**Hand-over note: desktop CNC router for a home workshop**

The customer is a hobbyist who builds and mends his own tools. He wants one three-axis desktop CNC router for wood, MDF and plastics. There will be no second order. He pays for it himself, so it has to be a cheap machine. He will service it with hand tools.

What he needs:

- **Work:** an area of at least 360 × 220 mm and 60 mm of vertical stroke, with the cutter able to touch the table. Stock is up to 25 mm thick with the dust extraction in place, and up to 4 kg.
- **Cutting:** forces up to 30 N in any direction. A light finishing pass, about 5 N, should hold 0.2 mm. Travel in the plane at 25 mm/s. The cutter must not sink when the power goes.
- **Place:** a bench spot 750 mm wide and 600 mm deep, under a shelf at 420 mm. Everything stays inside that space over the full travel, electronics included. Only the hose and plugs may leave it. One person carries it, so 20 kg at most.
- **Spindle:** he already owns it. Round case, 52 mm across and 103 mm long, 48 V DC, 400 W, 12,000 rpm, ER11 collet.
- **Clamps:** his own, on M6 hexagon bolts, 10 mm across flats.
- **Vacuum cleaner:** 1,000 W, with a hose end that plugs into a 46 mm bore. The machine must switch it.
- **Power:** one 230 V, 10 A lead for everything. The machine itself takes no more than 550 W.
- **Use:** it runs a job from a memory card or a computer, and finds its own zero.
- **Safety:** one stop control halts everything, the vacuum cleaner included. Nothing restarts by itself. No mains part can be touched, and chips and dust from the work stay off the electronics.

The room is indoors, dusty, 15 to 30 °C.

**Design reasoning**

## What the brief turns into

- **X:** 401 mm of travel plus a 90 mm carriage is 491 mm. The beam is 572 mm long between its side plates, which leaves room for a stop and a coupling.
- **Y:** 251 mm of travel plus a 59 mm guide block is 310 mm between stops. That takes a 360 mm rail on a frame 380 mm deep.
- **Z:** 71 mm. At the bottom the cutter's tip is level with the bed, 112.5 mm above the bench.
- **Force:** 30 N at the cutter. With the cutter 201 mm off centre and the Y screws 560 mm apart, the nearer screw takes 30 × (280 + 201)/560 = 26 N.
- **Z load:** 30 N plus about 12 N for slide and spindle.

## Fitting machine and electronics on one bench spot

| Choice | Taken | Alternative | Why it loses |
|---|---|---|---|
| What moves in Y | gantry over a fixed bed | moving table | It is stiffer and a short one would fit. But the drive carries the work, and the electronics need a second lid under the table |
| Electronics | in the frame, bed as lid | cabinet beside it | It needs a housing of its own, and only 750 − 675 = 75 mm is left for it |
| X and Y drive | 8 mm screws, lead 8 | belt, 20-tooth pulley | (0.25 − 0.03) N·m / 6.4 mm = 34 N on X, hardly above 30 N |
| Y screws | one each side | one in the middle | It runs through the electronics, and the cutter twists the gantry with 30 N × 201 mm = 6 N·m |
| Z screw | lead 2 | lead 8 | Lead angle 20°, friction angle 11° at 0.2: the spindle can sink |
| Z motor | behind the beam, by belt | on top of the screw | 347 + 25 coupling + 10 gap + 38 motor = 420 mm, touching the shelf |

Four walls of 20 × 80 mm slotted profile make a box 540 × 380 mm. Their slots take rails, brackets, motors and fittings without tapped holes, and the metal can be earthed. The 80 mm height takes a 60 mm fan.

## Thrust at each axis

All four motors are the same NEMA 17 stepper, 0.42 N·m. Microstepped at a 1.5 A peak it gives 0.42/√2 = 0.30 N·m. Nuts and bearings take about 0.03 N·m.

| Axis | Working | Thrust | Needed |
|---|---|---|---|
| Y, each side | 2π × 0.27 / 0.008 × 59 % | 125 N | 26 N |
| X, at 1.25 A | 2π × 0.22 / 0.008 × 59 % | 102 N | 30 N |
| Z | 2π × 0.27 / 0.002 × 30 % | 254 N | 42 N |

At 33 mm/s the X and Y screws turn at 33/8 × 60 = 250 rpm. The Z screw's lead angle is 5°, so it holds without power.

Collars on both sides of a 688 bearing, or on Z a collar and the belt pulley, take each screw's thrust, so the motor shafts don't. X and Y run on 15 mm rails and Z on two 9 mm rails with four blocks. X and Y have two brass nuts per screw, one adjustable in slots to take out backlash.

## Side plates: the soft link

The beam sits on two printed plates, 10 mm thick and at least 60 mm wide. Their free length from block to beam is 180 − 62 = 118 mm. With E = 2,000 MPa, 12EI/L³ gives 73 N/mm each, about 146 N/mm for the pair. So 30 N along X moves the beam about 0.2 mm, and 5 N moves it 0.03 mm.

Strength is no issue: 15 N × 59 mm over the 36 mm left between the screw holes is 1.5 MPa, or some 4.5 MPa at a hole's edge, against about 45 MPa for PETG. Milled aluminium would be some 35 times stiffer, but costs far more. I accept light finishing passes instead.

## Making one machine

At one a year, no tool pays for itself.

| Pieces | Material | Process | What it asks of the shape |
|---|---|---|---|
| Walls, beam, bed bearers | aluminium 6063-T6 profile | sawn; wall openings milled, beam ends tapped M6 | square cuts |
| Clamping tracks | aluminium 6063-T6 | sawn, drilled | one section |
| Baseboard, bed strips | MDF | routed | flat; the strips are cheap to replace |
| Side plates, carriage, slide, nut holders, brackets, housings, dust shoe | PETG | filament printing | a flat face to print on, nut pockets for threads |
| Y motor plates, Z motor mount, spindle clamp | ASA | filament printing | as above; these run too warm for PETG |
| Holders, trays, stop box and cable liner near the mains | PETG rated V-0 to UL 94 | filament printing | as above; a loose terminal can get hot enough to light plain PETG, which costs less |
| Bed sheet; spout gasket and filter mat | flame-retardant PC; foam, for the mat open-cell and flame-retardant | laser cutting | flat outline |
| Chain shelf | PVC angle | sawn, drilled | one section |
| Front lipping of the baseboard | beech | sawn | plain strip |
| Driver shield | FR4 | etched board | plugs onto the controller |

Bearing seats are bored after printing. Guides, screws, motors, couplings, supplies, controller, relays, chains and fasteners are bought.

## Bed, clamps and dust

Five MDF strips, 16 mm thick, alternate with four tracks. A track's channel is 10.4 mm wide with a 7 mm mouth, so an M6 bolt head slides but can't turn. A 0.5 mm sheet under the bed leads dust out over the walls.

The dust shoe hangs on the carriage, so it keeps its height while the spindle plunges. Its ring stands 29.5 mm over the bed, or 37.5 mm with the arms raised in their slots.

## Mains, stopping and cables

Mains runs from the fused inlet straight to the two-pole stop button, then to a rocker switch with a 10 A thermal trip, a breaker and the terminals. The button therefore cuts the drives and the vacuum outlet together. When 12 V is lost, a self-holding circuit on the shield drops out. It comes back only on a push of the display's knob.

A 48 V, 8.3 A supply feeds the spindle through a solid-state relay. A 12 V, 5 A supply feeds the controller, drivers and fan. Ten 11 mm holes let air in and ten let it out. Unfiltered, the fan would blow workshop dust over the drivers, so a 10 mm filter mat fills its frame. Outside the wall a mat would be quicker to change, but air would slip past it through the profile's slots and hollow chambers. With a free intake I estimate 14 K of warming at 70 W. The mat slows the air, and at full load the supplies may lose 81 W, so for a 30 °C room it isn't shown that the box stays cool enough: its air is to be measured with the mat in place, against the supplies' rating.

Six cables run through a 10 × 20 mm drag chain beside the frame. Three go on through a second chain behind the beam. Each motor has its own homing switch, and the two on Y square the gantry.

## Assembly and service

1. Screw the Y rails to the side walls, join the frame and fix it to the board.
2. Fit the bearing housings and Y motors, then the wall fittings and electronics while the box is open.
3. Fit side plates and beam, build the carriage round the beam, then add slide and spindle.
4. Thread in the long screws and fit the chains.
5. Slide the finished bed in under the gantry, then hang the dust shoe.

To reach the electronics: raise the spindle, unplug, take off the brush ring, undo 18 screws, lift the bed 36 mm and draw it forward. Hex keys of 2 and 4 mm do it; the rest takes hand tools too.

## Check against the brief

| Target | Verdict |
|---|---|
| 360 × 220 × 60 mm, cutter reaches table | met: 401 × 251 × 71 mm; to skim the bed, set the cutter 5 mm further out |
| 25 mm stock under extraction | met: 29.5 mm, or 37.5 mm with the shoe raised over clamps; cutting right through it needs a longer cutter |
| 4 kg work | met: the bed is fixed, so no drive carries it; with 30 N of cutting, one strip alone would see 70 × 360/4 / (100 × 16²/6) = 1.5 MPa, against 20 MPa for MDF |
| 30 N cutting | met for thrust; the side plates alone give about 0.2 mm along X |
| 0.2 mm when finishing | to be tested; the plates alone give 0.03 mm |
| 25 mm/s | 33 mm/s planned; torque at speed to be tested |
| No sinking | met: 5° against 11°, or 6° if grease halves the friction; the weight turns the screw with only 12 N × 2 mm/(2π) = 4 N·mm, against some 30 N·mm of drag |
| 750 × 600 × 420 mm | met: about 690 × 525 × 375 mm over full travel; the spindle's lead swings some 10 mm past the board on the right |
| 20 kg | not shown: MDF 5.5 + aluminium 4 + guides 2.5 + motors, spindle and screws 2.5 + electrics 2 + prints, fasteners, cables and the rest 3.5 = about 20 kg; a 12 mm baseboard, with shorter screws, would save 0.8 kg; to be weighed |
| Spindle, clamps, hose | met: 52 mm clamp, M6 tracks, 46 mm spout |
| Vacuum cleaner switched | a relay feeds its socket, 1,000/230 = 4.3 A on 10 A contacts; inrush to be tested |
| 550 W | (400 + 60)/0.85 = 541 W at an assumed efficiency; to be measured |
| One 10 A lead | 541/(230 × 0.6) + 1,000/230 = 8.3 A at an assumed power factor; to be measured |
| Card or computer, own zero | met: card slot, USB, four switches, touch probe |
| Stop, no restart | to be tested; the circuit provides for both |
| Mains and dust enclosed | touch: met, with 11 mm vents against a 12 mm test finger, and mains over 100 mm from the cable notch; falling chips: met, the sheet covers the whole box; fine dust: missed in part, as the filter mat lets the finest through; earthing: to be tested |
| Cheap | not costed; the parts list must be priced and the buyer asked for his limit |

Weak spots that remain:

- The steppers run without feedback, so a stall loses the position.
- X has a hard stop on the left only. On the right, the software sets the limit.
- The X motor sits on PETG, so its current is held at 1.25 A. The plate's temperature is to be measured; near 70 °C PETG softens, and the plate must be ASA.
- M3 screws go only 2.5 to 3.3 mm into the guide blocks.
- The 48 V supply gives 398 W, so the spindle has no reserve.
- The filter mat lets the finest dust through. This stays open: it takes a finer filter, large enough for the fan, or the buyer's consent, which isn't in yet. The mat can be vacuumed through the wall's holes, but to change it the bed must come off.

design.py (build123d, millimetres) builds the pieces and their assembly, and ends with product, the parts list, where each made piece names the folder of its shop programs. Its other words: bodies: what moves as one, the first standing still; joins: how the copies of a body hold; joints: a tree, each at 0 in the pose drawn; holds_by: the pair that keeps a setting, or hand, or load; stops: copies that meet at the end of a range; loops: pins that close a linkage; couples: gears, screws, belts and cables; cables: drawn only; order: each copy with the way it comes from, and how far; show: about six seconds of the product at work; bends: pressed aside as the other moves; carries: the load of its use; yearly: how many are made in a year; spec: the ratings, loads, sizes and flows of such a product; drives: what moves each axis; tools: tool points with their payload. Part 1 of 5:

FILE: design.py
"""Desktop CNC router: a fixed bed over a box of 20 x 80 profile that holds the electronics, a moving gantry, a 52 mm spindle."""

import functools
import math
from contextlib import contextmanager

from build123d import *


UP, DOWN, RIGHT, LEFT, REAR, FRONT = (Vector(v) for v in ((0, 0, 1), (0, 0, -1), (1, 0, 0), (-1, 0, 0), (0, 1, 0), (0, -1, 0)))
SIDES = (-1, 1)

# Fasteners
CLEAR = {2: 2.2, 3: 3.4, 3.5: 4, 4: 4.5, 5: 5.5, 6: 6.6}
PILOT = {2: 1.6, 2.9: 2.4, 3.5: 2.8}  # thread-forming screws in plastic
WOOD_PILOT = {3: 2.1, 3.5: 2.5}
COUNTERBORE, COUNTERSINK = {3: 6.2, 4: 7.8, 5: 10.2}, {3: 6.72, 4: 8.96}  # ISO 10642
NUT = {3: (5.5, 2.4), 4: (7, 3.2), 5: (8, 4.7)}  # across flats, height
TRAP_PLAY, TRAP_DEPTH = 0.3, 3.4
WIDE_WASHER = (3.2, 9, 0.8)  # ISO 7093 M3 spreads a head's load on the plastic
INSERT_D, INSERT_L = 4, 5
MAGNET_D, MAGNET_H, MAGNET_SEAT = 6, 3, 6.2
LEAD_IN = 0.5

# Profile, 20 series with slot 6
CELL, CORE_D, PROFILE_R, SKIN = 20, 5, 1.5, 1.8
HALF_SLOT = [(3.6, 0), (3.1, 0.5), (3.1, SKIN), (5.5, SKIN), (5.5, 3.4), (2.8, 6.1)]  # across, deep
HALF_VOID = [(2.8, 6.1), (6.2, 2.7), (CELL / 2 - SKIN, 2.7)]

# Baseboard and frame
BOARD_T, BOARD_LEFT, BOARD_RIGHT, BOARD_FRONT, LIPPING_W = 16, -360, 315, -40, 20
FRAME_W, FRAME_D, WALL_H = 540, 380, 80
OUTER, INNER, BACK, FRAME_TOP = FRAME_W / 2, FRAME_W / 2 - CELL, FRAME_D - CELL, BOARD_T + WALL_H
SLOT_Z = [BOARD_T + CELL / 2 + CELL * k for k in range(4)]
NOTCH_H, NOTCH_R = 22, 5
LINER_T, LINER_LIP, LINER_PLAY = 1.6, 2.5, 0.2  # liners keep the cables off the cut edges
CORNER_LEG, CORNER_T, CORNER_HOLE, CORNER_END, CORNER_WEB = 25, 5, 15, 7, 9
FOOT_W, FOOT_H, FOOT_T, FOOT_HOLE = 20, 18, 3, 12
FLOOR_BRACKETS = {"Front wall": [-197, 0, 197], "Rear wall": [-16, 62], "Left wall": [90, 304], "Right wall": [56, 324]}
CABLE_NOTCH_Y, CABLE_NOTCH_W = 40, 32
FRONT_NOTCH_W, LEAD_HOLES_X, LEAD_HOLE_D = 56, (211, 221), 6
VENT_D, VENT_PITCH, VENT_ROW = 11, 14.5, 13  # ten holes let the air in and ten let it out, 950 mm2 each way
EXHAUST_X, EXHAUST_Z, EXHAUST_HOLES = -213, 76, 10

# Bed
STRIP_W, STRIP_T, TRACK_W, BED_PITCH = 100, 16, 16, 120
STRIP_X = [k * (STRIP_W + TRACK_W) for k in range(-2, 3)]
TRACK_X = [x + (STRIP_W + TRACK_W) / 2 for x in STRIP_X[:-1]]
BED_ROWS = [CELL / 2 + BED_PITCH * k for k in range(4)]
BED_RECESS, BED_RECESS_D = 9, 10
REBATE_W, REBATE_H = 11, 7  # room for the nut holders under the outer strips
TRACK_H, TRACK_FLOOR, TRACK_LIP, TRACK_ROOM, TRACK_MOUTH = 10, 2.5, 2, 10.4, 7  # keeps the head of an M6 bolt to ISO 4017, 10 across flats, from turning
SHEET_T = 0.5  # a flame-retardant sheet under the bed leads dust and spills out over the walls
BED_Z = FRAME_TOP + SHEET_T
BEARER_L = 2 * INNER - 2  # two bearers tie the strips into one lid

# Linear guides: rail width, height, hole pitch, counterbore depth; block width, length, height, gap below, holes across and along, depth of their M3 thread.
# Every screw ends 0.5 or more short of that depth
MGN15 = dict(w=15, h=10, pitch=40, sunk=4.5, block_w=32, block_l=58.8, block_h=16, gap=4, across=25, along=25, thread=4)
MGN9 = dict(w=9, h=6.5, pitch=20, sunk=3.5, block_w=20, block_l=28.9, block_h=10, gap=2, across=15, along=10, thread=3)
RAIL_END, WIPER_T = 4, 1.5

# Drives
MOTOR_W, MOTOR_L, MOTOR_HOLES, MOTOR_PILOT, SHAFT_D, SHAFT_L, SHAFT_FLAT = 42.3, 38, 31, 22, 5, 24, 2  # NEMA 17
PILOT_BORE, PLUG_OUT, PLUG_BACK = 22.6, 25, 32
SCREW_D, LEAD_XY, LEAD_Z = 8, 8, 2
COUPLING_D, COUPLING_L, COUPLING_AT, SCREW_AT, GRUB_IN = 19, 25, 10, 25, 4
BEARING_D, BEARING_W, BEARING_RELIEF, BEARING_PRESS, BEARING_SHOULDER = 16, 5, 13, 0.06, 1.5  # bearing 688
GROOVE_D, GROOVE_W, RETAINER_BORE, RETAINER_T = 16.8, 1.1, 13.5, 1  # spiral ring in a groove to DIN 472
COLLAR_D, COLLAR_L, SPACER_D, SPACER_L = 14, 7, 10.5, 2  # collars take the screws' thrust
BRASS_D, BRASS_BORE, BRASS_FLANGE, BRASS_FLATS, BRASS_T, BRASS_HOLES = 10.2, 10.4, 22, 10.5, 3.5, 16  # T8 nut
HOLDER_BASE, HOLDER_T, HOLDER_L, HOLDER_H, HOLDER_FLOOR = 6, 13, 19, 38, 7.4
HOLDER_ACROSS, HOLDER_ALONG, HOLDER_OFFSET, HOLDER_ADJUST = 29, 10, 16, 4
PULLEY_TEETH, PULLEY_R, PULLEY_D, PULLEY_HUB, PULLEY_FACE, BELT_W, BELT_T, BELT_CENTRES = 20, 6.1, 16, 7, 7.5, 6, 1.2, 80  # GT2, 200 long

# Y axis; sizes on the gantry count from the middle of its blocks
GANTRY_Y, Y_RANGE = 246, (-171, 80)
Y_RAIL_L, Y_RAIL_Z, Y_SCREW_X, Y_SCREW_Z, Y_SCREW_L = 360, SLOT_Z[1], 280, 82, 360
MOTOR_PLATE_T, MOTOR_PLATE_IN, MOTOR_PLATE_OUT, MOTOR_PLATE_HOLES, MOTOR_PLATE_GRIP = 7, 45, 24, 37, 3.8
HOUSING_L, HOUSING_OUT, HOUSING_FOOT, HOUSING_DROP, HOUSING_KNEE, HOUSING_WEB = 17, 12, 5, 44, 30, 9
HOUSING_Y = FRAME_D - HOUSING_L
Y_STOPS = [GANTRY_Y + end + side * MGN15["block_l"] / 2 for side, end in zip(SIDES, Y_RANGE)]  # where the blocks' ends meet their stops
HOUSING_NOSE_Z = (54, 60.5)  # over the rail

# Gantry
PLATE_X, PLATE_T = OUTER + MGN15["block_h"], 10
PLATE_BOTTOM, PLATE_KNEE, PLATE_HIP, PLATE_FOOT, PLATE_LEAN, PLATE_BACK = 27, 108, 192, 30, 24, 95
PLATE_ON_BED = 26  # the side plates lie across the printer's bed at this angle
LEDGE_L, LEDGE_OUT, BEAM_SEAT, BEAM_PLAY = 40, 2, 2, 0.1  # a ledge against the block and a seat round the beam's end set each plate square
BEAM_FRONT, BEAM_Z, BEAM_THREAD, BEAM_END = 34, 220, 18, PLATE_X + BEAM_SEAT
BEAM_TOP, BEAM_Y = BEAM_Z + WALL_H / 2, GANTRY_Y + BEAM_FRONT
BEAM_CORES = [BEAM_Z + CELL * k for k in (-1.5, -0.5, 0.5, 1.5)]
X_RAIL_L, X_RAIL_Z, X_SCREW_U, X_SCREW_L, X_MOTOR_SUNK = 570, (BEAM_CORES[0], BEAM_CORES[3]), 71, 575, 5.6
SHELF_U, SHELF_Z, SHELF_W, SHELF_H, SHELF_T, SHELF_L = 78, 263, 50, 20, 2, 564
POST_W, POST_H, POST_U, POST_FRONT, POST_HOLES, POST_BOLT = 22, 18, 78, 12, 17, 17
BRACKET_U, BRACKET_T, BRACKET_DROP, BRACKET_OUT, BRACKET_HOLES_U, BRACKET_HOLES_Z = (-22, 10), 5, 21, 37, (-14, 4), 79

# Carriage; sizes on it count from the middle of its front face
CARRIAGE_X, X_RANGE = 10, (-211, 190)
CARRIAGE_W, CARRIAGE_T, CARRIAGE_BOTTOM, CARRIAGE_TOP = 90, 10, 160, 345
CARRIAGE_Y = BEAM_Y - MGN15["block_h"] - CARRIAGE_T
SLEEVE_Z, SLEEVE_T, SLEEVE_DEPTH, SLEEVE_BACK_T, SLEEVE_SUNK, SLEEVE_TRAP = (BEAM_Z - 53, BEAM_Z + 53), 10, 39, 8, 6, 4.2
SCREW_ROW = 12.5  # the screws of the sleeves, the motor mount and the seat stand this far from the middle
BLOCK_SUNK = 3.3
Z_STOP_X, Z_STOP_W, Z_STOP_OUT, Z_STOP_H = 34, 12, 8, 18  # one lug stops the left blocks above, one the right blocks below
Z_RAIL_L, Z_RAIL_X, Z_SCREW_OUT, Z_SCREW_L, Z_SCREW_TOP = 180, 22.5, 10, 150, 372
SEAT_T, SEAT_D, SEAT_W, SEAT_GRIP = 9, 28, 34, 11
SEAT_Z = CARRIAGE_TOP - SEAT_T / 2
MOUNT_W, MOUNT_T, MOUNT_REACH, MOUNT_FLANGE, MOUNT_DROP, MOUNT_SCREWS_Z, MOUNT_SUNK, MOUNT_ADJUST = 58, 6, 92, 8, 46, (306, 326), 4.2, 5
Z_MOTOR_V = BELT_CENTRES - Z_SCREW_OUT

# Slide, clamp and spindle
SLIDE_TOP, Z_RANGE = 291, (-45, 26)
SLIDE_W, SLIDE_H, SLIDE_T, SLIDE_BLOCKS, SLIDE_SUNK, SLIDE_BOSS, SLIDE_CHANNEL = 88, 65, 10, (15, 50), 2.5, (24, 8), (22.6, 4.7)
SLIDE_Y = CARRIAGE_Y - MGN9["block_h"]
CLAMP_H, CLAMP_BACK, CLAMP_GAP, CLAMP_FLANGE, CLAMP_NOSE, CLAMP_FACET, CLAMP_SHOULDER = 62, 34, 2, 16, 32, 15, 29
CLAMP_X, CLAMP_BOLTS, CLAMP_SCREWS, CLAMP_TRAP = 37, (7, 47), (17, 57), 12
SPINDLE_Y = SLIDE_Y - SLIDE_T - CLAMP_BACK
SPINDLE_D, SPINDLE_L, SPINDLE_NOSE_Z, SPINDLE_FAN_D, SPINDLE_FAN_H, SPINDLE_FAN_GAP = 52, 103, 214, 57, 27, 5
CHUCK_D, CHUCK_L, COLLET_NUT_D, COLLET_NUT_L, CUTTER_D, CUTTER_L, CUTTER_OUT = 16, 42, 19, 13, 3.175, 38, 14.5  # ER11
COLLET_D, COLLET_TAIL, COLLET_L, COLLET_NOSE = 11.5, 7.5, 18, 4
# At the lowest place the cutter's tip reaches the bed; to skim the bed, the cutter is set 5 further out

# Dust shoe; sizes on it count from the spindle's axis
SHOE_Z, SHOE_T, SHOE_CENTRES, SHOE_REAR, SHOE_TOOL_HOLE, SHOE_SCREW = 158, 8, (-55, -15), 28, 28, -18
ARM_T, ARM_TOP, ARM_TIP, ARM_TIP_H, ARM_SCREWS_Z, TONGUE = 4, 259, -24, 23, (174, 194, 214, 234, 254), (-10, 26, 3, 2)
SHOE_LIFT, WELL_D, WELL_DEPTH = 8, 53.5, 6  # slots raise the shoe for thick work; the spindle's nose then dips into a well
SPOUT_V, SPOUT_D, SPOUT_BORE, SPOUT_FLANGE, SPOUT_H, SPOUT_MAGNETS = -60, 52, 46, 66, 41, 56
GASKET_T, GASKET_GAP = 3, 2  # soft polyurethane foam: 7 N of the magnets' 36 N squeeze it by a third
SPIGOT_D, SPIGOT_BORE, SPIGOT_H = 45.6, 42, 8  # takes the side pull of the hose, which plugs into the spout
RING_H, RING_WALL, BRUSH_IN, BRUSH_T, BRUSH_H, BRUSH_GRIP = 16, 9, 2, 2, 36, 9
PEG_D, PEG_H, PEG_PLAY = 5.5, 2.2, 0.8  # two pegs take the side load on the ring

# Drag chains, 10 x 20 with a bend radius of 38
LINK_PITCH, LINK_W, LINK_H, LINK_ROOM, LINK_BAR, LINK_PIN, END_L, END_HOLE, END_TIE = 20, 27, 15, 20, 2, 4, 22, 16, 26
Y_LINKS, Y_CHAIN_X, Y_CHAIN_START, Y_CHAIN_PIN, Y_CHAIN_R = 19, -318.5, 92, 10, 38.5
X_LINKS, X_CHAIN_U, X_CHAIN_START, X_CHAIN_PIN = 17, 114, 15, 20
BRACKET_TOP, X_CHAIN_R = BOARD_T + 2 * Y_CHAIN_R, (CARRIAGE_TOP - SHELF_Z - SHELF_T) / 2
THICK, THIN, SPINDLE_CABLE, LANE = 4.5, 3, 5.4, 6  # cables in the chains, and how far apart they lie
TIE_W, TIE_T, TIE_HOLES = 2.5, 0.9, 19  # cable ties take the strain at the chains' ends
CURL_R, CURL_PITCH, CURL_TURNS = 10, 3.5, 9  # the probe's curly lead

# Homing switches, one for each motor. A hard stop stands SWITCH_GAP before each switch's body
SWITCH_W, SWITCH_L, SWITCH_T, SWITCH_HOLES, SWITCH_HOLE_IN, SWITCH_LEVER, SWITCH_GAP = 12.8, 6.5, 5.8, 6.5, 4.5, 3.5, 1.5
SWITCH_PIN, SWITCH_PIN_PITCH = (3.5, 0.9, 0.4), 5.08
PAD_L, PAD_SIDES, PAD_T, PAD_SCREW, PAD_OFFSET, PAD_CHEEK = 28, (-5.5, 12.2), 7, 20, 2.5, (12, 2.5, 8)
Z_SWITCH_X, LEVER_T = 35, 0.15

# Front wall fittings
STOP_X, STOP_BOX, STOP_WALL, STOP_EAR, STOP_HOLE, STOP_STROKE = -121, (70, 40, 54), 3, 42, 22.4, 4
OUTLET_X, OUTLET_Z, OUTLET_FLANGE, OUTLET_T, OUTLET_HOLES, OUTLET_BORE, OUTLET_HINGE = 0, SLOT_Z[2], 50, 3, 38, 40, (-13, 28)
DISPLAY_X, DISPLAY_W, DISPLAY_H, DISPLAY_D, DISPLAY_SEAM, DISPLAY_WALL, DISPLAY_EAR = 120, 104, 92, 34, 12, 2.4, 58
LCD_Z, LCD_HOLES, LCD_WINDOW, LCD_FACE, KNOB_AT, RESET_AT, CARD_Z, PCB_T = 53.5, (88, 65), (79, 52), 24, (39, 10), (5, 10), 53, 1.6
EAR_D, EAR_T, LCD_POST = 14, 3, 6

# Rear wall fittings
FAN_X, FAN_Z, FAN_W, FAN_T, FAN_HOLES, FAN_FRAME_T, FAN_EAR = 10, 65, 60, 25, 50, 13, 38
MAT_D, MAT_T, MAT_LIP, MAT_PRESS = 56, 10, 2, 0.06  # a filter mat fills the fan's frame, whose lip keeps it off the blades
USB_X, USB_Z, USB_NOTCH_W, USB_HOLES, USB_BODY = 24, 25, 42, 28, (18, 30, 14)
PORT_PLAY = 0.2
INLET_X, INLET_Z, INLET_NOTCH, INLET_L = 109, 35, (36, 37), 23  # the notch takes the body of a C13 plug
INLET_BODY, INLET_FLANGE, INLET_PINS_Z, INLET_EAR, INLET_HOLDER_T = (27, 31), (44, 3, 34), 5.5, 29, 7  # IEC 60320 C14, with a fuse drawer below
ROCKER_X, ROCKER_Z, ROCKER_NOTCH, ROCKER_L = 181, 31, (40, 30), 30
ROCKER_BODY, ROCKER_EAR, ROCKER_TILT, ROCKER_TABS = (34, 22), 25, 10, 12

# Electronics on the baseboard, by the middle of each unit
TRAY_T, TRAY_POST, TRAY_EAR_D = 3, 6, 10
BIG_SUPPLY_AT, BIG_SUPPLY, BIG_SUPPLY_HOLES, SUPPLY_HOLE_Z = (-166.5, 250.5), (115, 215, 50), 150, 12.5
SUPPLY_FEET, SUPPLY_FOOT = [(-1, -1), (-1, 1), (1, 1)], (20, 16, 19, 4)
SSR_AT, SSR, SSR_HOLES = (-80.5, 173), (45, 60, 23), 47.5
SINK_T, SINK_H, SINK_FINS, SINK_PITCH, FIN_T = 4, 34, 6, 8, 1.6
MEGA_AT, MEGA, MEGA_TRAY, MEGA_EARS = (-16, 209), (53.3, 101.6), (60, 104), (70, 80)
MEGA_HOLES = [(-24.1, 36.8), (24.1, 35.6), (-24.1, -45.7), (24.1, -39.4)]  # Arduino Mega 2560
SHIELD, SHIELD_Y, MEGA_SOCKET_H, HEADER_H = (76, 92), -5, 8.4, 2.6  # the shield ends before the USB socket and the jack
SHIELD_GAP = MEGA_SOCKET_H + HEADER_H  # its pins go their whole 6 into the sockets
SHIELD_PORTS = {"supply": (32.5, 25), "fan": (0, 36.5), "relays": (31, 0), "spindle": (-31, 9), "switches": (31, -17),
                "x": (-19.5, 21), "y left": (-19.5, -9), "z": (19.5, 21), "y right": (19.5, -9), "exp1": (-11, -30), "exp2": (11, -30)}
DRIVER, DRIVER_X, DRIVER_ROWS, DRIVER_CHIP, DRIVER_SINK = (15.2, 20.3), 8.4, 12.7, (5, 1), (9, 12)
DRIVER_AT = {axis: (math.copysign(DRIVER_X, SHIELD_PORTS[axis][0]), SHIELD_PORTS[axis][1]) for axis in ("x", "y left", "z", "y right")}
SMALL_SUPPLY_AT, SMALL_SUPPLY, SMALL_TRAY, SMALL_EARS, SMALL_HOLES = (83, 257), (58, 85, 33), (60, 87), (70, 76), 55
RELAYS_AT, RELAYS, RELAY_HOLES, RELAY_EARS, RELAY_PITCH = (83, 133), (55, 75), (49, 69), (72, 66), 16
BREAKER_AT, BREAKER_T, BREAKER_SEAT, BREAKER_HOLES = (160, 253), 18, 5, [(-14, -8), (-14, 8)]
DIN_AT, DIN_L, DIN_HOLES, DIN_W, DIN_H, TERMINAL_X, TERMINAL_W, TERMINAL_H = (193, 125), 108, 90, 35, 7.5, 161, 6, 50
LONG_ROW_AT, LONG_POLES, SHORT_ROW_AT, SHORT_POLES, POLE, ROW_W, ROW_H = (-125, 70), 30, (214, 84), 6, 5, 21, 18
EARTH_LUGS = [("Left wall", 60, SLOT_Z[1], REAR), ("Rear wall", 215, SLOT_Z[2], DOWN), ("Right wall", 175, SLOT_Z[1], REAR), ("Front wall", 160, SLOT_Z[2], RIGHT)]  # plastic brackets join the walls, so each has its own
LUG_T, LUG_L = 0.8, 16
CLIP_HEIGHTS, CLIP_SCREW, CLIP_T, BUNDLE_FOOT, BUNDLE_LEAN = (150, 208), 15, 1.5, (-13, 130), 20  # the cables climb the left side plate in two clips
PLUG_X, PROBE_D, PROBE_T, PROBE_LEAN, HEAD_SUNK = 39.5, 30, 11, 15, 0.4
TIE_MOUNT_AT, TIE_MOUNT, BUNDLE_TIE = (-296, 31), (19, 3), (21, 15)
FLEX, STOP_FLEX_Z, LOW_FLEX_Z, OUTLET_FLEX_Z, SUPPLY_FLEX_Y = 7.5, 56, 40, 76, (82, 130)  # mains leaves its corner of the box only in sheathed flex, tied down
WALL_TIES = [("Right wall", 270, STOP_FLEX_Z), ("Right wall", 110, STOP_FLEX_Z), ("Front wall", 130, STOP_FLEX_Z), ("Front wall", -50, LOW_FLEX_Z), ("Front wall", 90, OUTLET_FLEX_Z)]
FLOOR_TIES = [(80, SUPPLY_FLEX_Y[0]), (-85, SUPPLY_FLEX_Y[1])]


def grid(a, b):
    """Four points a by b apart, round the origin."""
    return [(i * a / 2, j * b / 2) for i in SIDES for j in SIDES]


def span(size, middle=0):
    return middle - size / 2, middle + size / 2


def shifted(at, points):
    return [(at[0] + x, at[1] + y) for x, y in points]


def rail_holes(guide, length):
    count = int((length - 2 * RAIL_END) // guide["pitch"]) + 1
    return [(k - (count - 1) / 2) * guide["pitch"] for k in range(count)]


def bearing_depth(wall_t):
    """How far a bearing lies below the face of a wall of that thickness."""
    return wall_t - BEARING_SHOULDER - BEARING_W


def on_wall(wall, along, z):
    """A point on the inner face of a wall, and the way into the box."""
    return {"Front wall": (Vector(along, CELL, z), REAR), "Rear wall": (Vector(along, BACK, z), FRONT), "Left wall": (Vector(-INNER, along, z), RIGHT), "Right wall": (Vector(INNER, along, z), LEFT)}[wall]


def on_bundle(z, behind=0):
    """(y, z) on the gantry, beside the cable bundle's middle line at that height."""
    lean = math.radians(BUNDLE_LEAN)
    return BUNDLE_FOOT[0] + (z - BUNDLE_FOOT[1]) * math.tan(lean) + behind * math.cos(lean), z - behind * math.sin(lean)


# Where screws go into the baseboard
FLOOR_SCREWS = [tuple(p + way * FOOT_HOLE)[:2] for wall, spots in FLOOR_BRACKETS.items() for p, way in (on_wall(wall, s, 0) for s in spots)]
SUPPLY_SCREWS = shifted(BIG_SUPPLY_AT, [(i * (BIG_SUPPLY[0] / 2 + FOOT_HOLE), j * BIG_SUPPLY_HOLES / 2) for i, j in SUPPLY_FEET])
UNIT_SCREWS = [*shifted(MEGA_AT, grid(*MEGA_EARS)), *shifted(SMALL_SUPPLY_AT, grid(*SMALL_EARS)), *shifted(RELAYS_AT, grid(*RELAY_EARS)), *shifted(BREAKER_AT, BREAKER_HOLES),
               *[(x + s * (poles * POLE / 2 + 4), y) for (x, y), poles in ((LONG_ROW_AT, LONG_POLES), (SHORT_ROW_AT, SHORT_POLES)) for s in SIDES]]
DIN_SCREWS = shifted(DIN_AT, [(s * DIN_HOLES / 2, 0) for s in SIDES])
SSR_SCREWS = shifted(SSR_AT, [(0, s * SSR_HOLES / 2) for s in SIDES])
END_SCREWS = [-LINK_ROOM / 4, LINK_ROOM / 4]
CHAIN_SCREWS = [(Y_CHAIN_X + s, Y_CHAIN_START - END_HOLE) for s in END_SCREWS]
BOARD_PILOTS = {WOOD_PILOT[3.5]: FLOOR_SCREWS + SUPPLY_SCREWS + UNIT_SCREWS + DIN_SCREWS + SSR_SCREWS, WOOD_PILOT[3]: CHAIN_SCREWS}

# Openings in the walls: notches as (middle, width, height), holes as (along, height, diameter), in the wall's own coordinates
NOTCHES = {"Front wall": [(x, FRONT_NOTCH_W, NOTCH_H) for x in (STOP_X, DISPLAY_X)], "Rear wall": [(USB_X, USB_NOTCH_W, NOTCH_H), (INLET_X, *INLET_NOTCH), (ROCKER_X, *ROCKER_NOTCH)],
           "Left wall": [(CABLE_NOTCH_Y - FRAME_D / 2, CABLE_NOTCH_W, NOTCH_H)]}
WALL_HOLES = {"Front wall": [(OUTLET_X, OUTLET_Z - BOARD_T, OUTLET_BORE), *[(x, CELL / 2, LEAD_HOLE_D) for x in LEAD_HOLES_X]],
              "Rear wall": [*[(FAN_X + (k - (count - 1) / 2) * VENT_PITCH, SLOT_Z[2] + row * VENT_ROW - BOARD_T, VENT_D) for row, count in ((-1, 3), (0, 4), (1, 3)) for k in range(count)],
                            *[(EXHAUST_X + k * VENT_PITCH, EXHAUST_Z - BOARD_T, VENT_D) for k in range(EXHAUST_HOLES)]]}

# Hole patterns that a piece and its screws share
HOLDER_SCREWS = [(a, HOLDER_L / 2 + b) for a, b in grid(HOLDER_ACROSS, HOLDER_ALONG)]
HOLDER_SEATS = [s * HOLDER_OFFSET - HOLDER_L / 2 for s in SIDES]
Y_BLOCK_SCREWS = shifted((0, Y_RAIL_Z), grid(MGN15["along"], MGN15["across"]))
X_BLOCK_SCREWS = [p for z in X_RAIL_Z for p in shifted((0, z), grid(MGN15["along"], MGN15["across"]))]
Z_BLOCK_SCREWS = [p for s in SIDES for down in SLIDE_BLOCKS for p in shifted((s * Z_RAIL_X, -down), grid(MGN9["across"], MGN9["along"]))]
Z_RAIL_SCREWS = [(s * Z_RAIL_X, CARRIAGE_TOP - Z_RAIL_L / 2 + z) for s in SIDES for z in rail_holes(MGN9, Z_RAIL_L)]
SLEEVE_SCREWS = [(s * SCREW_ROW, z) for s in SIDES for z in SLEEVE_Z]
MOUNT_SCREWS = [(s * SCREW_ROW, z) for s in SIDES for z in MOUNT_SCREWS_Z]
SEAT_SCREWS = [(s * SCREW_ROW, SEAT_Z) for s in SIDES]
POST_SCREWS = [(POST_U + s * POST_HOLES / 2, SHELF_Z - POST_H / 2) for s in SIDES]
END_HOLES = [(-END_HOLE, s) for s in END_SCREWS] + [(-END_TIE, s * TIE_HOLES / 2) for s in SIDES]
SHELF_HOLES = {CLEAR[4]: [(s * (PLATE_X - POST_W / 2), POST_U + POST_BOLT - SHELF_U) for s in SIDES], CLEAR[3]: shifted((X_CHAIN_START, X_CHAIN_U - SHELF_U), END_HOLES)}
Z_STOPS = [SLIDE_TOP + end - down + way * MGN9["block_l"] / 2 for way, end, down in zip(SIDES, Z_RANGE, SLIDE_BLOCKS[::-1])]
Z_SWITCH_Z = Z_STOPS[1] + SWITCH_GAP
CLIP_SCREWS = [on_bundle(z, CLIP_SCREW) for z in CLIP_HEIGHTS]
SHEET_HOLES = {CLEAR[d]: [(x, y) for y in BED_ROWS for x in xs] for d, xs in ((5, STRIP_X), (3, TRACK_X))}
CLAMP_BOLT_HOLES = [(s * CLAMP_X, -down) for s in SIDES for down in CLAMP_BOLTS]
CLAMP_SCREW_HOLES = [(s * CLAMP_X, -down) for s in SIDES for down in CLAMP_SCREWS]
SPOUT_MAGNET_AT = [(SPOUT_MAGNETS / 2 * math.cos(math.radians(a)), SPOUT_MAGNETS / 2 * math.sin(math.radians(a))) for a in range(45, 360, 90)]
RING_MAGNET_V = (SHOE_CENTRES[0], SHOE_CENTRES[1] - 14)
RING_MAGNET_AT = [(x, v) for x in span(CARRIAGE_W - RING_WALL) for v in RING_MAGNET_V]
RING_PEGS = [(x, sum(RING_MAGNET_V) / 2) for x in span(CARRIAGE_W - RING_WALL)]
STOP_EARS = [(s * STOP_EAR, SLOT_Z[1] - BOARD_T) for s in SIDES]
DISPLAY_EARS = [(s * DISPLAY_EAR, z - BOARD_T) for s in SIDES for z in (SLOT_Z[0], SLOT_Z[3])]
LCD_SCREWS = shifted((0, LCD_Z), grid(*LCD_HOLES))
FAN_EARS = [(s * FAN_EAR, z - FAN_Z) for s in SIDES for z in (SLOT_Z[1], SLOT_Z[3])]
INLET_EARS, ROCKER_EARS = ([(s * ear, SLOT_Z[0] - z) for s in SIDES] for ear, z in ((INLET_EAR, INLET_Z), (ROCKER_EAR, ROCKER_Z)))
USB_SCREWS = [(s * USB_HOLES / 2, 0) for s in SIDES]


# ---------------------------------------------------------------- features that the pieces share

def facing(point, way, x_dir=None):
    """A place whose z axis points along way."""
    return Plane(Vector(point), x_dir=x_dir, z_dir=way).location


def at_x(x, points):
    return [Vector(x, *p) for p in points]


def at_y(y, points):
    return [Vector(p[0], y, p[1]) for p in points]


def at_z(z, points):
    return [Vector(*p, z) for p in points]


def outline(plane, corners):
    """A sketch through corners; a third number rounds that corner."""
    with BuildSketch(plane) as sketch:
        Polygon(*[c[:2] for c in corners], align=None)
        for x, y, *radius in corners:
            if radius:
                fillet(sketch.vertices().sort_by_distance((x, y))[0], radius[0])
    return sketch.sketch


def turned(corners, mode=Mode.ADD):
    """Revolves a section of (radius, z) about z."""
    revolve(outline(Plane.XZ, corners), Axis.Z, mode=mode)


def pad(xs, ys, zs, mode=Mode.ADD):
    with Locations((min(xs), min(ys), min(zs))):
        Box(*(abs(b - a) for a, b in (xs, ys, zs)), align=Align.MIN, mode=mode)


def pocket(xs, ys, zs):
    pad(xs, ys, zs, Mode.SUBTRACT)


def bosses(points, way, d, length, mode=Mode.ADD):
    with Locations(*[facing(p, way) for p in points]):
        Cylinder(d / 2, length, align=(Align.CENTER, Align.CENTER, Align.MIN), mode=mode)


def holes(points, way, d, depth):
    bosses(points, way, d, depth, Mode.SUBTRACT)


def countersinks(points, way, d, bore):
    """90 degree cones from d at the face down to bore."""
    with Locations(*[facing(p, way) for p in points]):
        Cone(d / 2, bore / 2, (d - bore) / 2, align=(Align.CENTER, Align.CENTER, Align.MIN), mode=Mode.SUBTRACT)


def hexagons(points, way, flats, depth, corner=None, mode=Mode.SUBTRACT):
    with BuildSketch(*[Plane(facing(p, way, corner)) for p in points]) as sketch:
        RegularPolygon(flats / 2, 6, major_radius=False)
    extrude(sketch.sketch, depth, dir=way, mode=mode)


def nut_traps(points, way, size, depth=TRAP_DEPTH, corner=UP):
    hexagons(points, way, NUT[size][0] + TRAP_PLAY, depth, corner)


def slots(points, way, along, length, width, depth):
    with BuildSketch(*[Plane(facing(p, way, along)) for p in points]) as sketch:
        SlotCenterToCenter(length, width)
    extrude(sketch.sketch, depth, dir=way, mode=Mode.SUBTRACT)


def cross_recess(d, top, x=0, y=0):
    for a, b in ((0.9 * d, 0.2 * d), (0.2 * d, 0.9 * d)):
        pocket(span(a, x), span(b, y), (top - 0.4 * d, top))


def bearing_seat(point, way, through):
    """Seat of a 688 bearing: a lead-in, the groove of the retaining ring, and a shoulder that clears the inner ring."""
    holes([point], way, BEARING_D - BEARING_PRESS, through - BEARING_SHOULDER)
    groove = Vector(point) + way * (bearing_depth(through) - GROOVE_W)
    holes([groove], way, GROOVE_D, GROOVE_W)
    countersinks([groove], -way, (GROOVE_D + BEARING_D) / 2, BEARING_D - BEARING_PRESS)  # eases the printed overhang
    holes([point], way, BEARING_RELIEF, through)
    countersinks([point], way, BEARING_D + 2 * LEAD_IN, BEARING_D - BEARING_PRESS)


def ears(points, root, y, thickness):
    """Round-ended lugs that reach from x = +-root out to an M5 hole at each (x, z)."""
    for x, z in points:
        pad((math.copysign(root, x), x), (y, y + thickness), span(EAR_D, z))
    bosses(at_y(y, points), REAR, EAR_D, thickness)
    holes(at_y(y, points), REAR, CLEAR[5], thickness)


# ---------------------------------------------------------------- base

def make_baseboard():
    with BuildPart() as board:
        pad((BOARD_LEFT, BOARD_RIGHT), (BOARD_FRONT + LIPPING_W, FRAME_D), (0, BOARD_T))
        for d, points in BOARD_PILOTS.items():
            holes(at_z(0, points), UP, d, BOARD_T)
    return board.part


def make_lipping():
    with BuildPart() as lipping:
        Box(BOARD_RIGHT - BOARD_LEFT, LIPPING_W, BOARD_T)
    return lipping.part


@functools.cache
def profile_section(cells):
    """Section of a slotted profile, 20 wide and 20 high for each cell, about its middle."""
    cores = [(k - (cells - 1) / 2) * CELL for k in range(cells)]
    slot = [*HALF_SLOT, *[(-u, v) for u, v in reversed(HALF_SLOT)]]
    void = [*HALF_VOID, *[(u, -v) for u, v in reversed(HALF_VOID)]]
    with BuildSketch() as section:
        RectangleRounded(CELL, CELL * cells, PROFILE_R)
        mouths = [Location((0, s * CELL * cells / 2), 90 + s * 90) for s in SIDES] + [Location((s * CELL / 2, h), s * 90) for s in SIDES for h in cores]
        with Locations(*mouths):
            Polygon(*slot, align=None, mode=Mode.SUBTRACT)
        with Locations(*[(0, h) for h in cores]):
            Circle(CORE_D / 2, mode=Mode.SUBTRACT)
        for h in cores[1:]:
            with Locations((0, h - CELL / 2)):
                Polygon(*void, *[(-u, -v) for u, v in void], align=None, mode=Mode.SUBTRACT)
    return section.sketch


def wall(name, length):
    """A base wall along x, standing on z = 0."""
    with BuildPart() as part:
        extrude(Plane.YZ * Pos(0, WALL_H / 2) * profile_section(4), length / 2, both=True)
        for x, width, height in NOTCHES.get(name, []):
            left, right = span(width, x)
            extrude(outline(Plane.XZ, [(left, 0), (right, 0), (right, height, NOTCH_R), (left, height, NOTCH_R)]), CELL / 2, both=True, mode=Mode.SUBTRACT)
        for x, z, d in WALL_HOLES.get(name, []):
            holes([(x, -CELL / 2, z)], REAR, d, CELL)
    return part.part


def make_front_wall():
    return wall("Front wall", 2 * INNER)


def make_rear_wall():
    return wall("Rear wall", 2 * INNER)


def make_left_wall():
    return wall("Left wall", FRAME_D)


def make_right_wall():
    return wall("Right wall", FRAME_D)


def notch_liner(width):
    """Goes into a notch from below; its lips lie on both faces of the wall, and the baseboard shuts it in."""
    w, top = width / 2 - LINER_PLAY, NOTCH_H - LINER_PLAY
    knee, grip = top - NOTCH_R, (CELL + LINER_PLAY) / 2
    with BuildPart() as liner:
        half = [(0, top), (w - NOTCH_R, top), (w, knee), (w, 0), (w - LINER_T, 0), (w - LINER_T, knee - LINER_T / 2), (w - NOTCH_R - LINER_T / 2, top - LINER_T), (0, top - LINER_T)]
        extrude(outline(Plane.XZ, half), grip + LINER_T, both=True)
        for side in SIDES:
            extrude(outline(Plane.XZ.offset(side * (grip + LINER_T / 2)), [(w, 0), (w + LINER_LIP, 0), (w + LINER_LIP, knee - LINER_LIP), (w, knee)]), LINER_T / 2, both=True)
        mirror(about=Plane.YZ)
    return liner.part


def make_front_liner():
    return notch_liner(FRONT_NOTCH_W)


def make_left_liner():
    return notch_liner(CABLE_NOTCH_W)


def corner_bracket(rows):
    """Legs along x and y; the top row of holes lies at z = 0."""
    heights = [-CELL * k for k in range(rows)]
    bottom = heights[-1] - CORNER_END
    with BuildPart() as bracket:
        legs = [(0, 0), (CORNER_LEG, 0), (CORNER_LEG, CORNER_T, 1), (CORNER_T, CORNER_T, 2), (CORNER_T, CORNER_LEG, 1), (0, CORNER_LEG)]
        extrude(outline(Plane.XY.offset(bottom), legs), CORNER_END - bottom)
        for z in heights[1:]:
            web = [(CORNER_T, CORNER_T), (CORNER_T + CORNER_WEB, CORNER_T), (CORNER_T, CORNER_T + CORNER_WEB)]
            extrude(outline(Plane.XY.offset(z + CELL / 2), web), 1, both=True)
        holes([(CORNER_HOLE, 0, z) for z in heights], REAR, CLEAR[5], CORNER_T)
        holes([(0, CORNER_HOLE, z) for z in heights], RIGHT, CLEAR[5], CORNER_T)
    return bracket.part


def make_corner_bracket():
    return corner_bracket(4)


def make_short_corner_bracket():
    """Leaves the lowest slot free for the cable notch."""
    return corner_bracket(3)


def angle_foot(length, width, height, upright, hole_z, screw):
    """An angle whose upright stands at x = 0 and whose foot is screwed to the baseboard."""
    with BuildPart() as foot:
        extrude(outline(Plane.XZ, [(0, 0), (length, 0), (length, FOOT_T), (upright, FOOT_T, 1.5), (upright, height), (0, height)]), width / 2, both=True)
        holes([(0, 0, hole_z)], RIGHT, CLEAR[screw], upright)
        holes([(FOOT_HOLE, 0, 0)], UP, CLEAR[3.5], FOOT_T)
    return foot.part


def make_floor_bracket():
    return angle_foot(FOOT_W, FOOT_W, FOOT_H, FOOT_T, CELL / 2, 5)


def make_supply_holder():
    return angle_foot(*SUPPLY_FOOT, SUPPLY_HOLE_Z, 4)


# ---------------------------------------------------------------- bed

def bed_strip(rebated):
    with BuildPart() as strip:
        pad(span(STRIP_W), span(FRAME_D), (0, STRIP_T))
        rows = at_z(STRIP_T, [(0, y - FRAME_D / 2) for y in BED_ROWS])
        holes(rows, DOWN, CLEAR[5], STRIP_T)
        holes(rows, DOWN, BED_RECESS_D, BED_RECESS)
        if rebated:
            pocket((STRIP_W / 2 - REBATE_W, STRIP_W / 2), span(FRAME_D), (0, REBATE_H))
    return strip.part


def make_bed_strip():
    return bed_strip(False)


def make_outer_bed_strip():
    return bed_strip(True)


def track_section():
    out, room, mouth, lip = TRACK_W / 2, TRACK_ROOM / 2, TRACK_MOUTH / 2, TRACK_H - TRACK_LIP
    half = [(out, 0), (out, TRACK_H), (mouth, TRACK_H), (mouth, lip), (room, lip), (room, TRACK_FLOOR)]
    return half + [(-u, v) for u, v in reversed(half)]


def make_track():
    with BuildPart() as track:
        extrude(outline(Plane.YZ, track_section()), FRAME_D / 2, both=True)
        rows = at_z(TRACK_FLOOR, [(y - FRAME_D / 2, 0) for y in BED_ROWS])
        holes(rows, DOWN, CLEAR[3], TRACK_FLOOR)
        countersinks(rows, DOWN, COUNTERSINK[3], CLEAR[3])
    return track.part


def make_bed_sheet():
    with BuildPart() as sheet:
        with BuildSketch():
            with Locations((0, FRAME_D / 2)):
                Rectangle(FRAME_W, FRAME_D)
            for d, points in SHEET_HOLES.items():
                with Locations(*points):
                    Circle(d / 2, mode=Mode.SUBTRACT)
        extrude(amount=SHEET_T)
    return sheet.part


def make_bed_bearer():
    with BuildPart() as bearer:
        extrude(Plane.YZ * profile_section(1), BEARER_L / 2, both=True)
    return bearer.part


# ---------------------------------------------------------------- Y drive and gantry

def motor_plate(side):
    """The motor's axis is y; the face at y = 0 lies on the frame."""
    inner, outer, bottom = -side * MOTOR_PLATE_IN, side * MOTOR_PLATE_OUT, BOARD_T - Y_SCREW_Z
    with BuildPart() as plate:
        extrude(outline(Plane.XZ, [(inner, bottom, 2), (outer, bottom, 2), (outer, MOTOR_PLATE_OUT, 2), (inner, MOTOR_PLATE_OUT, 2)]), MOTOR_PLATE_T)
        chamfer(plate.faces().sort_by(Axis.Y)[0].edges(), LEAD_IN)
        holes([(0, 0, 0)], FRONT, PILOT_BORE, MOTOR_PLATE_T)
        countersinks([(0, -MOTOR_PLATE_T, 0)], REAR, PILOT_BORE + 2 * LEAD_IN, PILOT_BORE)
        holes(at_y(0, grid(MOTOR_HOLES, MOTOR_HOLES)), FRONT, CLEAR[3], MOTOR_PLATE_T)
        holes(at_y(0, grid(MOTOR_HOLES, MOTOR_HOLES)), FRONT, COUNTERBORE[3], MOTOR_PLATE_T - MOTOR_PLATE_GRIP)
        holes([(-side * MOTOR_PLATE_HOLES, 0, z - Y_SCREW_Z) for z in SLOT_Z], FRONT, CLEAR[5], MOTOR_PLATE_T)
    return plate.part


def make_left_motor_plate():
    return motor_plate(-1)


def make_right_motor_plate():
    return motor_plate(1)


def bearing_housing(mirrored):
    """The screw's axis is y. The foot closes the rail's end; a nose stops the block before the nut holder meets the collar."""
    back = OUTER - Y_SCREW_X
    with BuildPart() as housing:
        shape = [(back, -HOUSING_DROP), (back + HOUSING_FOOT, -HOUSING_DROP), (back + HOUSING_FOOT, -HOUSING_KNEE), (HOUSING_OUT, -HOUSING_OUT, 5), (HOUSING_OUT, HOUSING_OUT, 3), (back, HOUSING_OUT)]
        extrude(outline(Plane.XZ, shape), -HOUSING_L)
        low, high = (z - Y_SCREW_Z for z in HOUSING_NOSE_Z)
        nose = outline(Plane.XZ, shape) & outline(Plane.XZ, [(back, low), (HOUSING_OUT, low), (HOUSING_OUT, high), (back, high)])
        extrude(nose, HOUSING_Y - Y_STOPS[1], dir=FRONT)
        bearing_seat((0, 0, 0), REAR, HOUSING_WEB)
        collar = HOUSING_WEB - BEARING_SHOULDER + SPACER_L
        holes([(0, collar, 0)], REAR, COLLAR_D + 1, HOUSING_L)  # room for the rear collar
        countersinks([(0, collar, 0)], FRONT, COLLAR_D + 1, BEARING_RELIEF)
        holes([(0, collar + COLLAR_L / 2, 0)], RIGHT, CLEAR[3], HOUSING_OUT)  # the key reaches the collar from outside, with the bed on
        screws = [(HOUSING_L / 2, z - Y_SCREW_Z) for z in SLOT_Z[1:3]]
        holes(at_x(back, screws), RIGHT, CLEAR[5], HOUSING_FOOT)
        slots([(back + HOUSING_FOOT, 0, screws[1][1])], RIGHT, REAR, HOUSING_L, COUNTERBORE[5], 2 * HOUSING_OUT)
        if mirrored:
            mirror(about=Plane.YZ, mode=Mode.REPLACE)
    return housing.part


def make_left_bearing_housing():
    return bearing_housing(True)


def make_right_bearing_housing():
    return bearing_housing(False)


def side_plate(side):
    """Inner face at x = 0, y from the middle of the block, z from the bench; then turned to lie across the printer's bed."""
    out = RIGHT * side
    with BuildPart() as plate:
        shape = [(-PLATE_FOOT, PLATE_BOTTOM, 2), (PLATE_FOOT, PLATE_BOTTOM, 2), (PLATE_FOOT, PLATE_KNEE, 30), (PLATE_BACK, PLATE_HIP, 30), (PLATE_BACK, BEAM_TOP, 12), (PLATE_LEAN, BEAM_TOP, 2), (-PLATE_FOOT, PLATE_KNEE, 40)]
        extrude(outline(Plane.YZ, shape), side * PLATE_T)
        chamfer(plate.edges().filter_by(Axis.X, reverse=True), 0.6)
        pad((-side * LEDGE_OUT, side), span(LEDGE_L), (PLATE_BOTTOM, Y_RAIL_Z - MGN15["block_w"] / 2))
        pocket((0, side * BEAM_SEAT), span(CELL + 2 * BEAM_PLAY, BEAM_FRONT + CELL / 2), (BEAM_TOP - WALL_H, BEAM_TOP))
        holes([(side * (Y_SCREW_X - PLATE_X), PLATE_FOOT, Y_SCREW_Z)], FRONT, COLLAR_D + 3, 3)  # clears the collar at the rear stop
        fixed = [(HOLDER_SEATS[1] + along, Y_SCREW_Z + across) for across, along in HOLDER_SCREWS]
        holes(at_x(0, Y_BLOCK_SCREWS + fixed + POST_SCREWS), out, CLEAR[3], PLATE_T)
        slots([(0, -HOLDER_OFFSET, z) for z in span(HOLDER_ACROSS, Y_SCREW_Z)], out, REAR, HOLDER_ALONG + HOLDER_ADJUST, CLEAR[3], PLATE_T)
        holes([(0, BEAM_FRONT + CELL / 2, z) for z in BEAM_CORES], out, CLEAR[6], PLATE_T)
        if side > 0:
            bearing_seat((0, X_SCREW_U, BEAM_Z), out, PLATE_T)
        else:
            holes([(0, X_SCREW_U, BEAM_Z)], out, PILOT_BORE, PLATE_T)
            flange = at_x(0, shifted((X_SCREW_U, BEAM_Z), grid(MOTOR_HOLES, MOTOR_HOLES)))
            holes(flange, out, CLEAR[3], PLATE_T)
            holes(flange, out, COUNTERBORE[3], X_MOTOR_SUNK)
            bracket = [(0, u, BRACKET_HOLES_Z) for u in BRACKET_HOLES_U]
            holes(bracket, out, CLEAR[3], PLATE_T)
            nut_traps(bracket, out, 3)
            holes(at_x(0, CLIP_SCREWS), out, CLEAR[3], PLATE_T)
    with BuildPart() as across_the_bed:
        add(plate.part, rotation=(-PLATE_ON_BED, 0, 0))
    return across_the_bed.part


def make_left_side_plate():
    return side_plate(-1)


def make_right_side_plate():
    return side_plate(1)


def make_nut_holder():
    """The screw's axis is z, the brass nut's flange lies on z = 0, and the face at +x lies on the plate."""
    back = HOLDER_BASE - HOLDER_T
    with BuildPart() as holder:
        low, high = span(HOLDER_H)
        extrude(outline(Plane.XY, [(HOLDER_BASE, low), (HOLDER_BASE, high), (back, high, 1), (back, low, 1)]), HOLDER_L)
        holes([(0, 0, 0)], UP, BRASS_BORE, HOLDER_L)
        countersinks([(0, 0, 0)], UP, BRASS_BORE + 2 * LEAD_IN, BRASS_BORE)
        pocket((0, HOLDER_BASE), span(6), (0, HOLDER_L))
        holes([(0, y, 0) for y in span(BRASS_HOLES)], UP, CLEAR[3], HOLDER_L)
        holes(at_x(back, HOLDER_SCREWS), RIGHT, CLEAR[3], HOLDER_T)
        nut_traps(at_x(back, HOLDER_SCREWS), RIGHT, 3, HOLDER_T - HOLDER_FLOOR)
    return holder.part


def make_beam():
    with BuildPart() as beam:
        extrude(Plane.YZ * profile_section(4), BEAM_END, both=True)
        for side in SIDES:
            holes([(side * BEAM_END, 0, z - BEAM_Z) for z in BEAM_CORES], LEFT * side, 6, BEAM_THREAD)
    return beam.part


def make_shelf_bracket():
    with BuildPart() as bracket:
        pad(span(POST_W), (-POST_FRONT, POST_BOLT + 6), span(POST_H))
        fillet(bracket.edges().filter_by(Axis.X), 1.5)
        holes([(-POST_W / 2, y, 0) for y in span(POST_HOLES)], RIGHT, CLEAR[3], POST_W)
        holes([(0, POST_BOLT, -POST_H / 2)], UP, CLEAR[4], POST_H)
    return bracket.part


def make_chain_shelf():
    with BuildPart() as shelf:
        extrude(outline(Plane.YZ, [(0, 0), (SHELF_W, 0), (SHELF_W, SHELF_T), (SHELF_T, SHELF_T), (SHELF_T, SHELF_H), (0, SHELF_H)]), SHELF_L / 2, both=True)
        for d, points in SHELF_HOLES.items():
            holes(at_z(0, points), UP, d, SHELF_T)
    return shelf.part


def make_chain_bracket():
    """Lies on the left side plate at x = 0; the chain's moving end stands on z = 0."""
    with BuildPart() as bracket:
        shape = [(0, 0), (-BRACKET_OUT, 0, 1), (-BRACKET_OUT, -BRACKET_T, 1), (-BRACKET_T, -BRACKET_T, 3), (-BRACKET_T, -BRACKET_DROP, 1), (0, -BRACKET_DROP)]
        extrude(outline(Plane.XZ.offset(-BRACKET_U[1]), shape), BRACKET_U[1] - BRACKET_U[0])
        web = [(-BRACKET_T, -BRACKET_T), (-BRACKET_OUT + 8, -BRACKET_T), (-BRACKET_T, 2 - BRACKET_DROP)]
        extrude(outline(Plane.XZ.offset(-BRACKET_U[1]), web), 3)
        holes([(0, u, BRACKET_HOLES_Z - BRACKET_TOP) for u in BRACKET_HOLES_U], LEFT, CLEAR[3], BRACKET_T)
        holes([(Y_CHAIN_X + PLATE_X + PLATE_T + s, Y_CHAIN_PIN - END_HOLE, 0) for s in END_SCREWS], DOWN, CLEAR[3], BRACKET_T)
    return bracket.part


def make_switch_pad():
    """Carries a homing switch on a profile's slot. The switch's front lies at x = 0; the pad's nose and cheek are the axis's hard stop."""
    near, far = PAD_SIDES
    length, thickness, height = PAD_CHEEK
    with BuildPart() as switch_pad:
        extrude(outline(Plane.XY, [(SWITCH_GAP, near + 2), (SWITCH_GAP, far), (-PAD_L, far, 4), (-PAD_L, near, 4), (SWITCH_GAP - 2, near)]), PAD_T)
        extrude(outline(Plane.XZ.offset(-far), [(SWITCH_GAP, PAD_T), (SWITCH_GAP, PAD_T + height), (-2, PAD_T + height), (-length, PAD_T)]), thickness, dir=FRONT)
        holes([(-PAD_SCREW, 0, 0)], UP, CLEAR[5], PAD_T)
        holes([(-SWITCH_HOLE_IN, y, 0) for y in span(SWITCH_HOLES, PAD_OFFSET)], UP, PILOT[2], PAD_T)
    return switch_pad.part

# ---------------------------------------------------------------- carriage

def make_carriage_front():
    """Front face at y = 0, z from the bench."""
    left, right = span(CARRIAGE_W)
    with BuildPart() as front:
        extrude(outline(Plane.XZ, [(left, CARRIAGE_BOTTOM, 2), (right, CARRIAGE_BOTTOM, 2), (right, CARRIAGE_TOP, 2), (left, CARRIAGE_TOP, 2)]), -CARRIAGE_T)
        for way, z in zip(SIDES, Z_STOPS):
            lug = [(0, z), (0, z + way * Z_STOP_H), (-Z_STOP_OUT, z + way * (Z_STOP_H - Z_STOP_OUT)), (-Z_STOP_OUT, z)]
            extrude(outline(Plane.YZ.offset(-way * Z_STOP_X), lug), Z_STOP_W / 2, both=True)
        holes(at_y(0, X_BLOCK_SCREWS + Z_RAIL_SCREWS + SEAT_SCREWS), REAR, CLEAR[3], CARRIAGE_T)
        holes(at_y(0, X_BLOCK_SCREWS), REAR, COUNTERBORE[3], BLOCK_SUNK)
        nut_traps(at_y(CARRIAGE_T, Z_RAIL_SCREWS + SEAT_SCREWS), FRONT, 3, corner=RIGHT)
        holes(at_y(0, SLEEVE_SCREWS + MOUNT_SCREWS), REAR, CLEAR[4], CARRIAGE_T)
        holes(at_y(0, SLEEVE_SCREWS), REAR, COUNTERBORE[4], SLEEVE_SUNK)
        holes(at_y(0, MOUNT_SCREWS), REAR, COUNTERBORE[4], MOUNT_SUNK)
        holes([(x, 0, Z_SWITCH_Z + SWITCH_HOLE_IN) for x in span(SWITCH_HOLES, Z_SWITCH_X)], REAR, PILOT[2], CARRIAGE_T - 4)
        for side in SIDES:
            holes([(side * right, CARRIAGE_T / 2, z) for z in ARM_SCREWS_Z], LEFT * side, INSERT_D, INSERT_L + 2)
    return front.part


def make_sleeve_wall():
    """Top and bottom of the sleeve round the beam."""
    with BuildPart() as sleeve:
        pad(span(CARRIAGE_W), (0, SLEEVE_DEPTH), span(SLEEVE_T))
        fillet(sleeve.edges().filter_by(Axis.Y), 2)
        holes([(x, 0, 0) for x in span(2 * SCREW_ROW)], REAR, CLEAR[4], SLEEVE_DEPTH)
    return sleeve.part


def make_carriage_rear():
    """The face toward the beam lies at y = 0, the X screw's height at z = 0."""
    with BuildPart() as rear:
        pad(span(CARRIAGE_W), (0, SLEEVE_BACK_T), span(SLEEVE_Z[1] - SLEEVE_Z[0] + SLEEVE_T))
        fillet(rear.edges().filter_by(Axis.Y), 2)
        closing = at_y(SLEEVE_BACK_T, shifted((0, -BEAM_Z), SLEEVE_SCREWS))
        holes(closing, FRONT, CLEAR[4], SLEEVE_BACK_T)
        nut_traps(closing, FRONT, 4, SLEEVE_TRAP, RIGHT)
        fixed = [(HOLDER_SEATS[1] + along, 0, across) for across, along in HOLDER_SCREWS]
        holes(fixed, REAR, CLEAR[3], SLEEVE_BACK_T)
        nut_traps(fixed, REAR, 3, 3, RIGHT)
        adjustable = [(-HOLDER_OFFSET, 0, z) for z in span(HOLDER_ACROSS)]
        slots(adjustable, REAR, RIGHT, HOLDER_ALONG + HOLDER_ADJUST, CLEAR[3], SLEEVE_BACK_T)
        slots(adjustable, REAR, RIGHT, HOLDER_ALONG + HOLDER_ADJUST + 1, NUT[3][0] + TRAP_PLAY, 3)
    return rear.part


def make_z_bearing_seat():
    """The screw's axis is z, the top lies at z = 0. It also keeps the blocks on their rails."""
    with BuildPart() as seat:
        with BuildSketch():
            Circle(SEAT_D / 2)
            with Locations((0, Z_SCREW_OUT)):
                Rectangle(SEAT_W, SEAT_GRIP, align=(Align.CENTER, Align.MAX))
                Rectangle(SEAT_W, SEAT_GRIP, align=(Align.CENTER, Align.MIN), mode=Mode.SUBTRACT)
        extrude(amount=-SEAT_T)
        bearing_seat((0, 0, 0), DOWN, SEAT_T)
        screws = at_y(Z_SCREW_OUT - SEAT_GRIP, shifted((0, -CARRIAGE_TOP), SEAT_SCREWS))
        holes(screws, REAR, CLEAR[3], SEAT_GRIP)
        holes(screws, FRONT, COUNTERBORE[3], SEAT_D / 2)
    return seat.part


def make_z_motor_mount():
    """The top lies at z = 0, y counts from the carriage's front face. Slots tension the belt; the tab carries the X chain's end."""
    left, right = span(MOUNT_W)
    chain_v = GANTRY_Y + X_CHAIN_U - CARRIAGE_Y
    with BuildPart() as mount:
        extrude(outline(Plane.XY, [(left, CARRIAGE_T), (right, CARRIAGE_T), (right, MOUNT_REACH, 12), (left, MOUNT_REACH, 12)]), -MOUNT_T)
        pad((left, right), (CARRIAGE_T, CARRIAGE_T + MOUNT_FLANGE), (0, -MOUNT_DROP))
        gusset = [(CARRIAGE_T + MOUNT_FLANGE, -MOUNT_T), (Z_MOTOR_V, -MOUNT_T), (CARRIAGE_T + MOUNT_FLANGE, -MOUNT_DROP)]
        for x in (left, right - 4):
            extrude(outline(Plane.YZ.offset(x), gusset), 4)
        pad((X_CHAIN_PIN - END_TIE - 5, X_CHAIN_PIN - 9), (MOUNT_REACH, chain_v + LINK_W / 2), (0, -BRACKET_T))
        slots([(0, Z_MOTOR_V, 0)], DOWN, REAR, MOUNT_ADJUST, PILOT_BORE, MOUNT_T)
        slots(at_z(0, shifted((0, Z_MOTOR_V), grid(MOTOR_HOLES, MOTOR_HOLES))), DOWN, REAR, MOUNT_ADJUST, CLEAR[3], MOUNT_T)
        screws = at_y(CARRIAGE_T + MOUNT_FLANGE, shifted((0, -CARRIAGE_TOP), MOUNT_SCREWS))
        holes(screws, FRONT, CLEAR[4], MOUNT_FLANGE)
        nut_traps(screws, FRONT, 4)
        holes(at_z(0, shifted((X_CHAIN_PIN, chain_v), END_HOLES)), DOWN, CLEAR[3], BRACKET_T)
    return mount.part
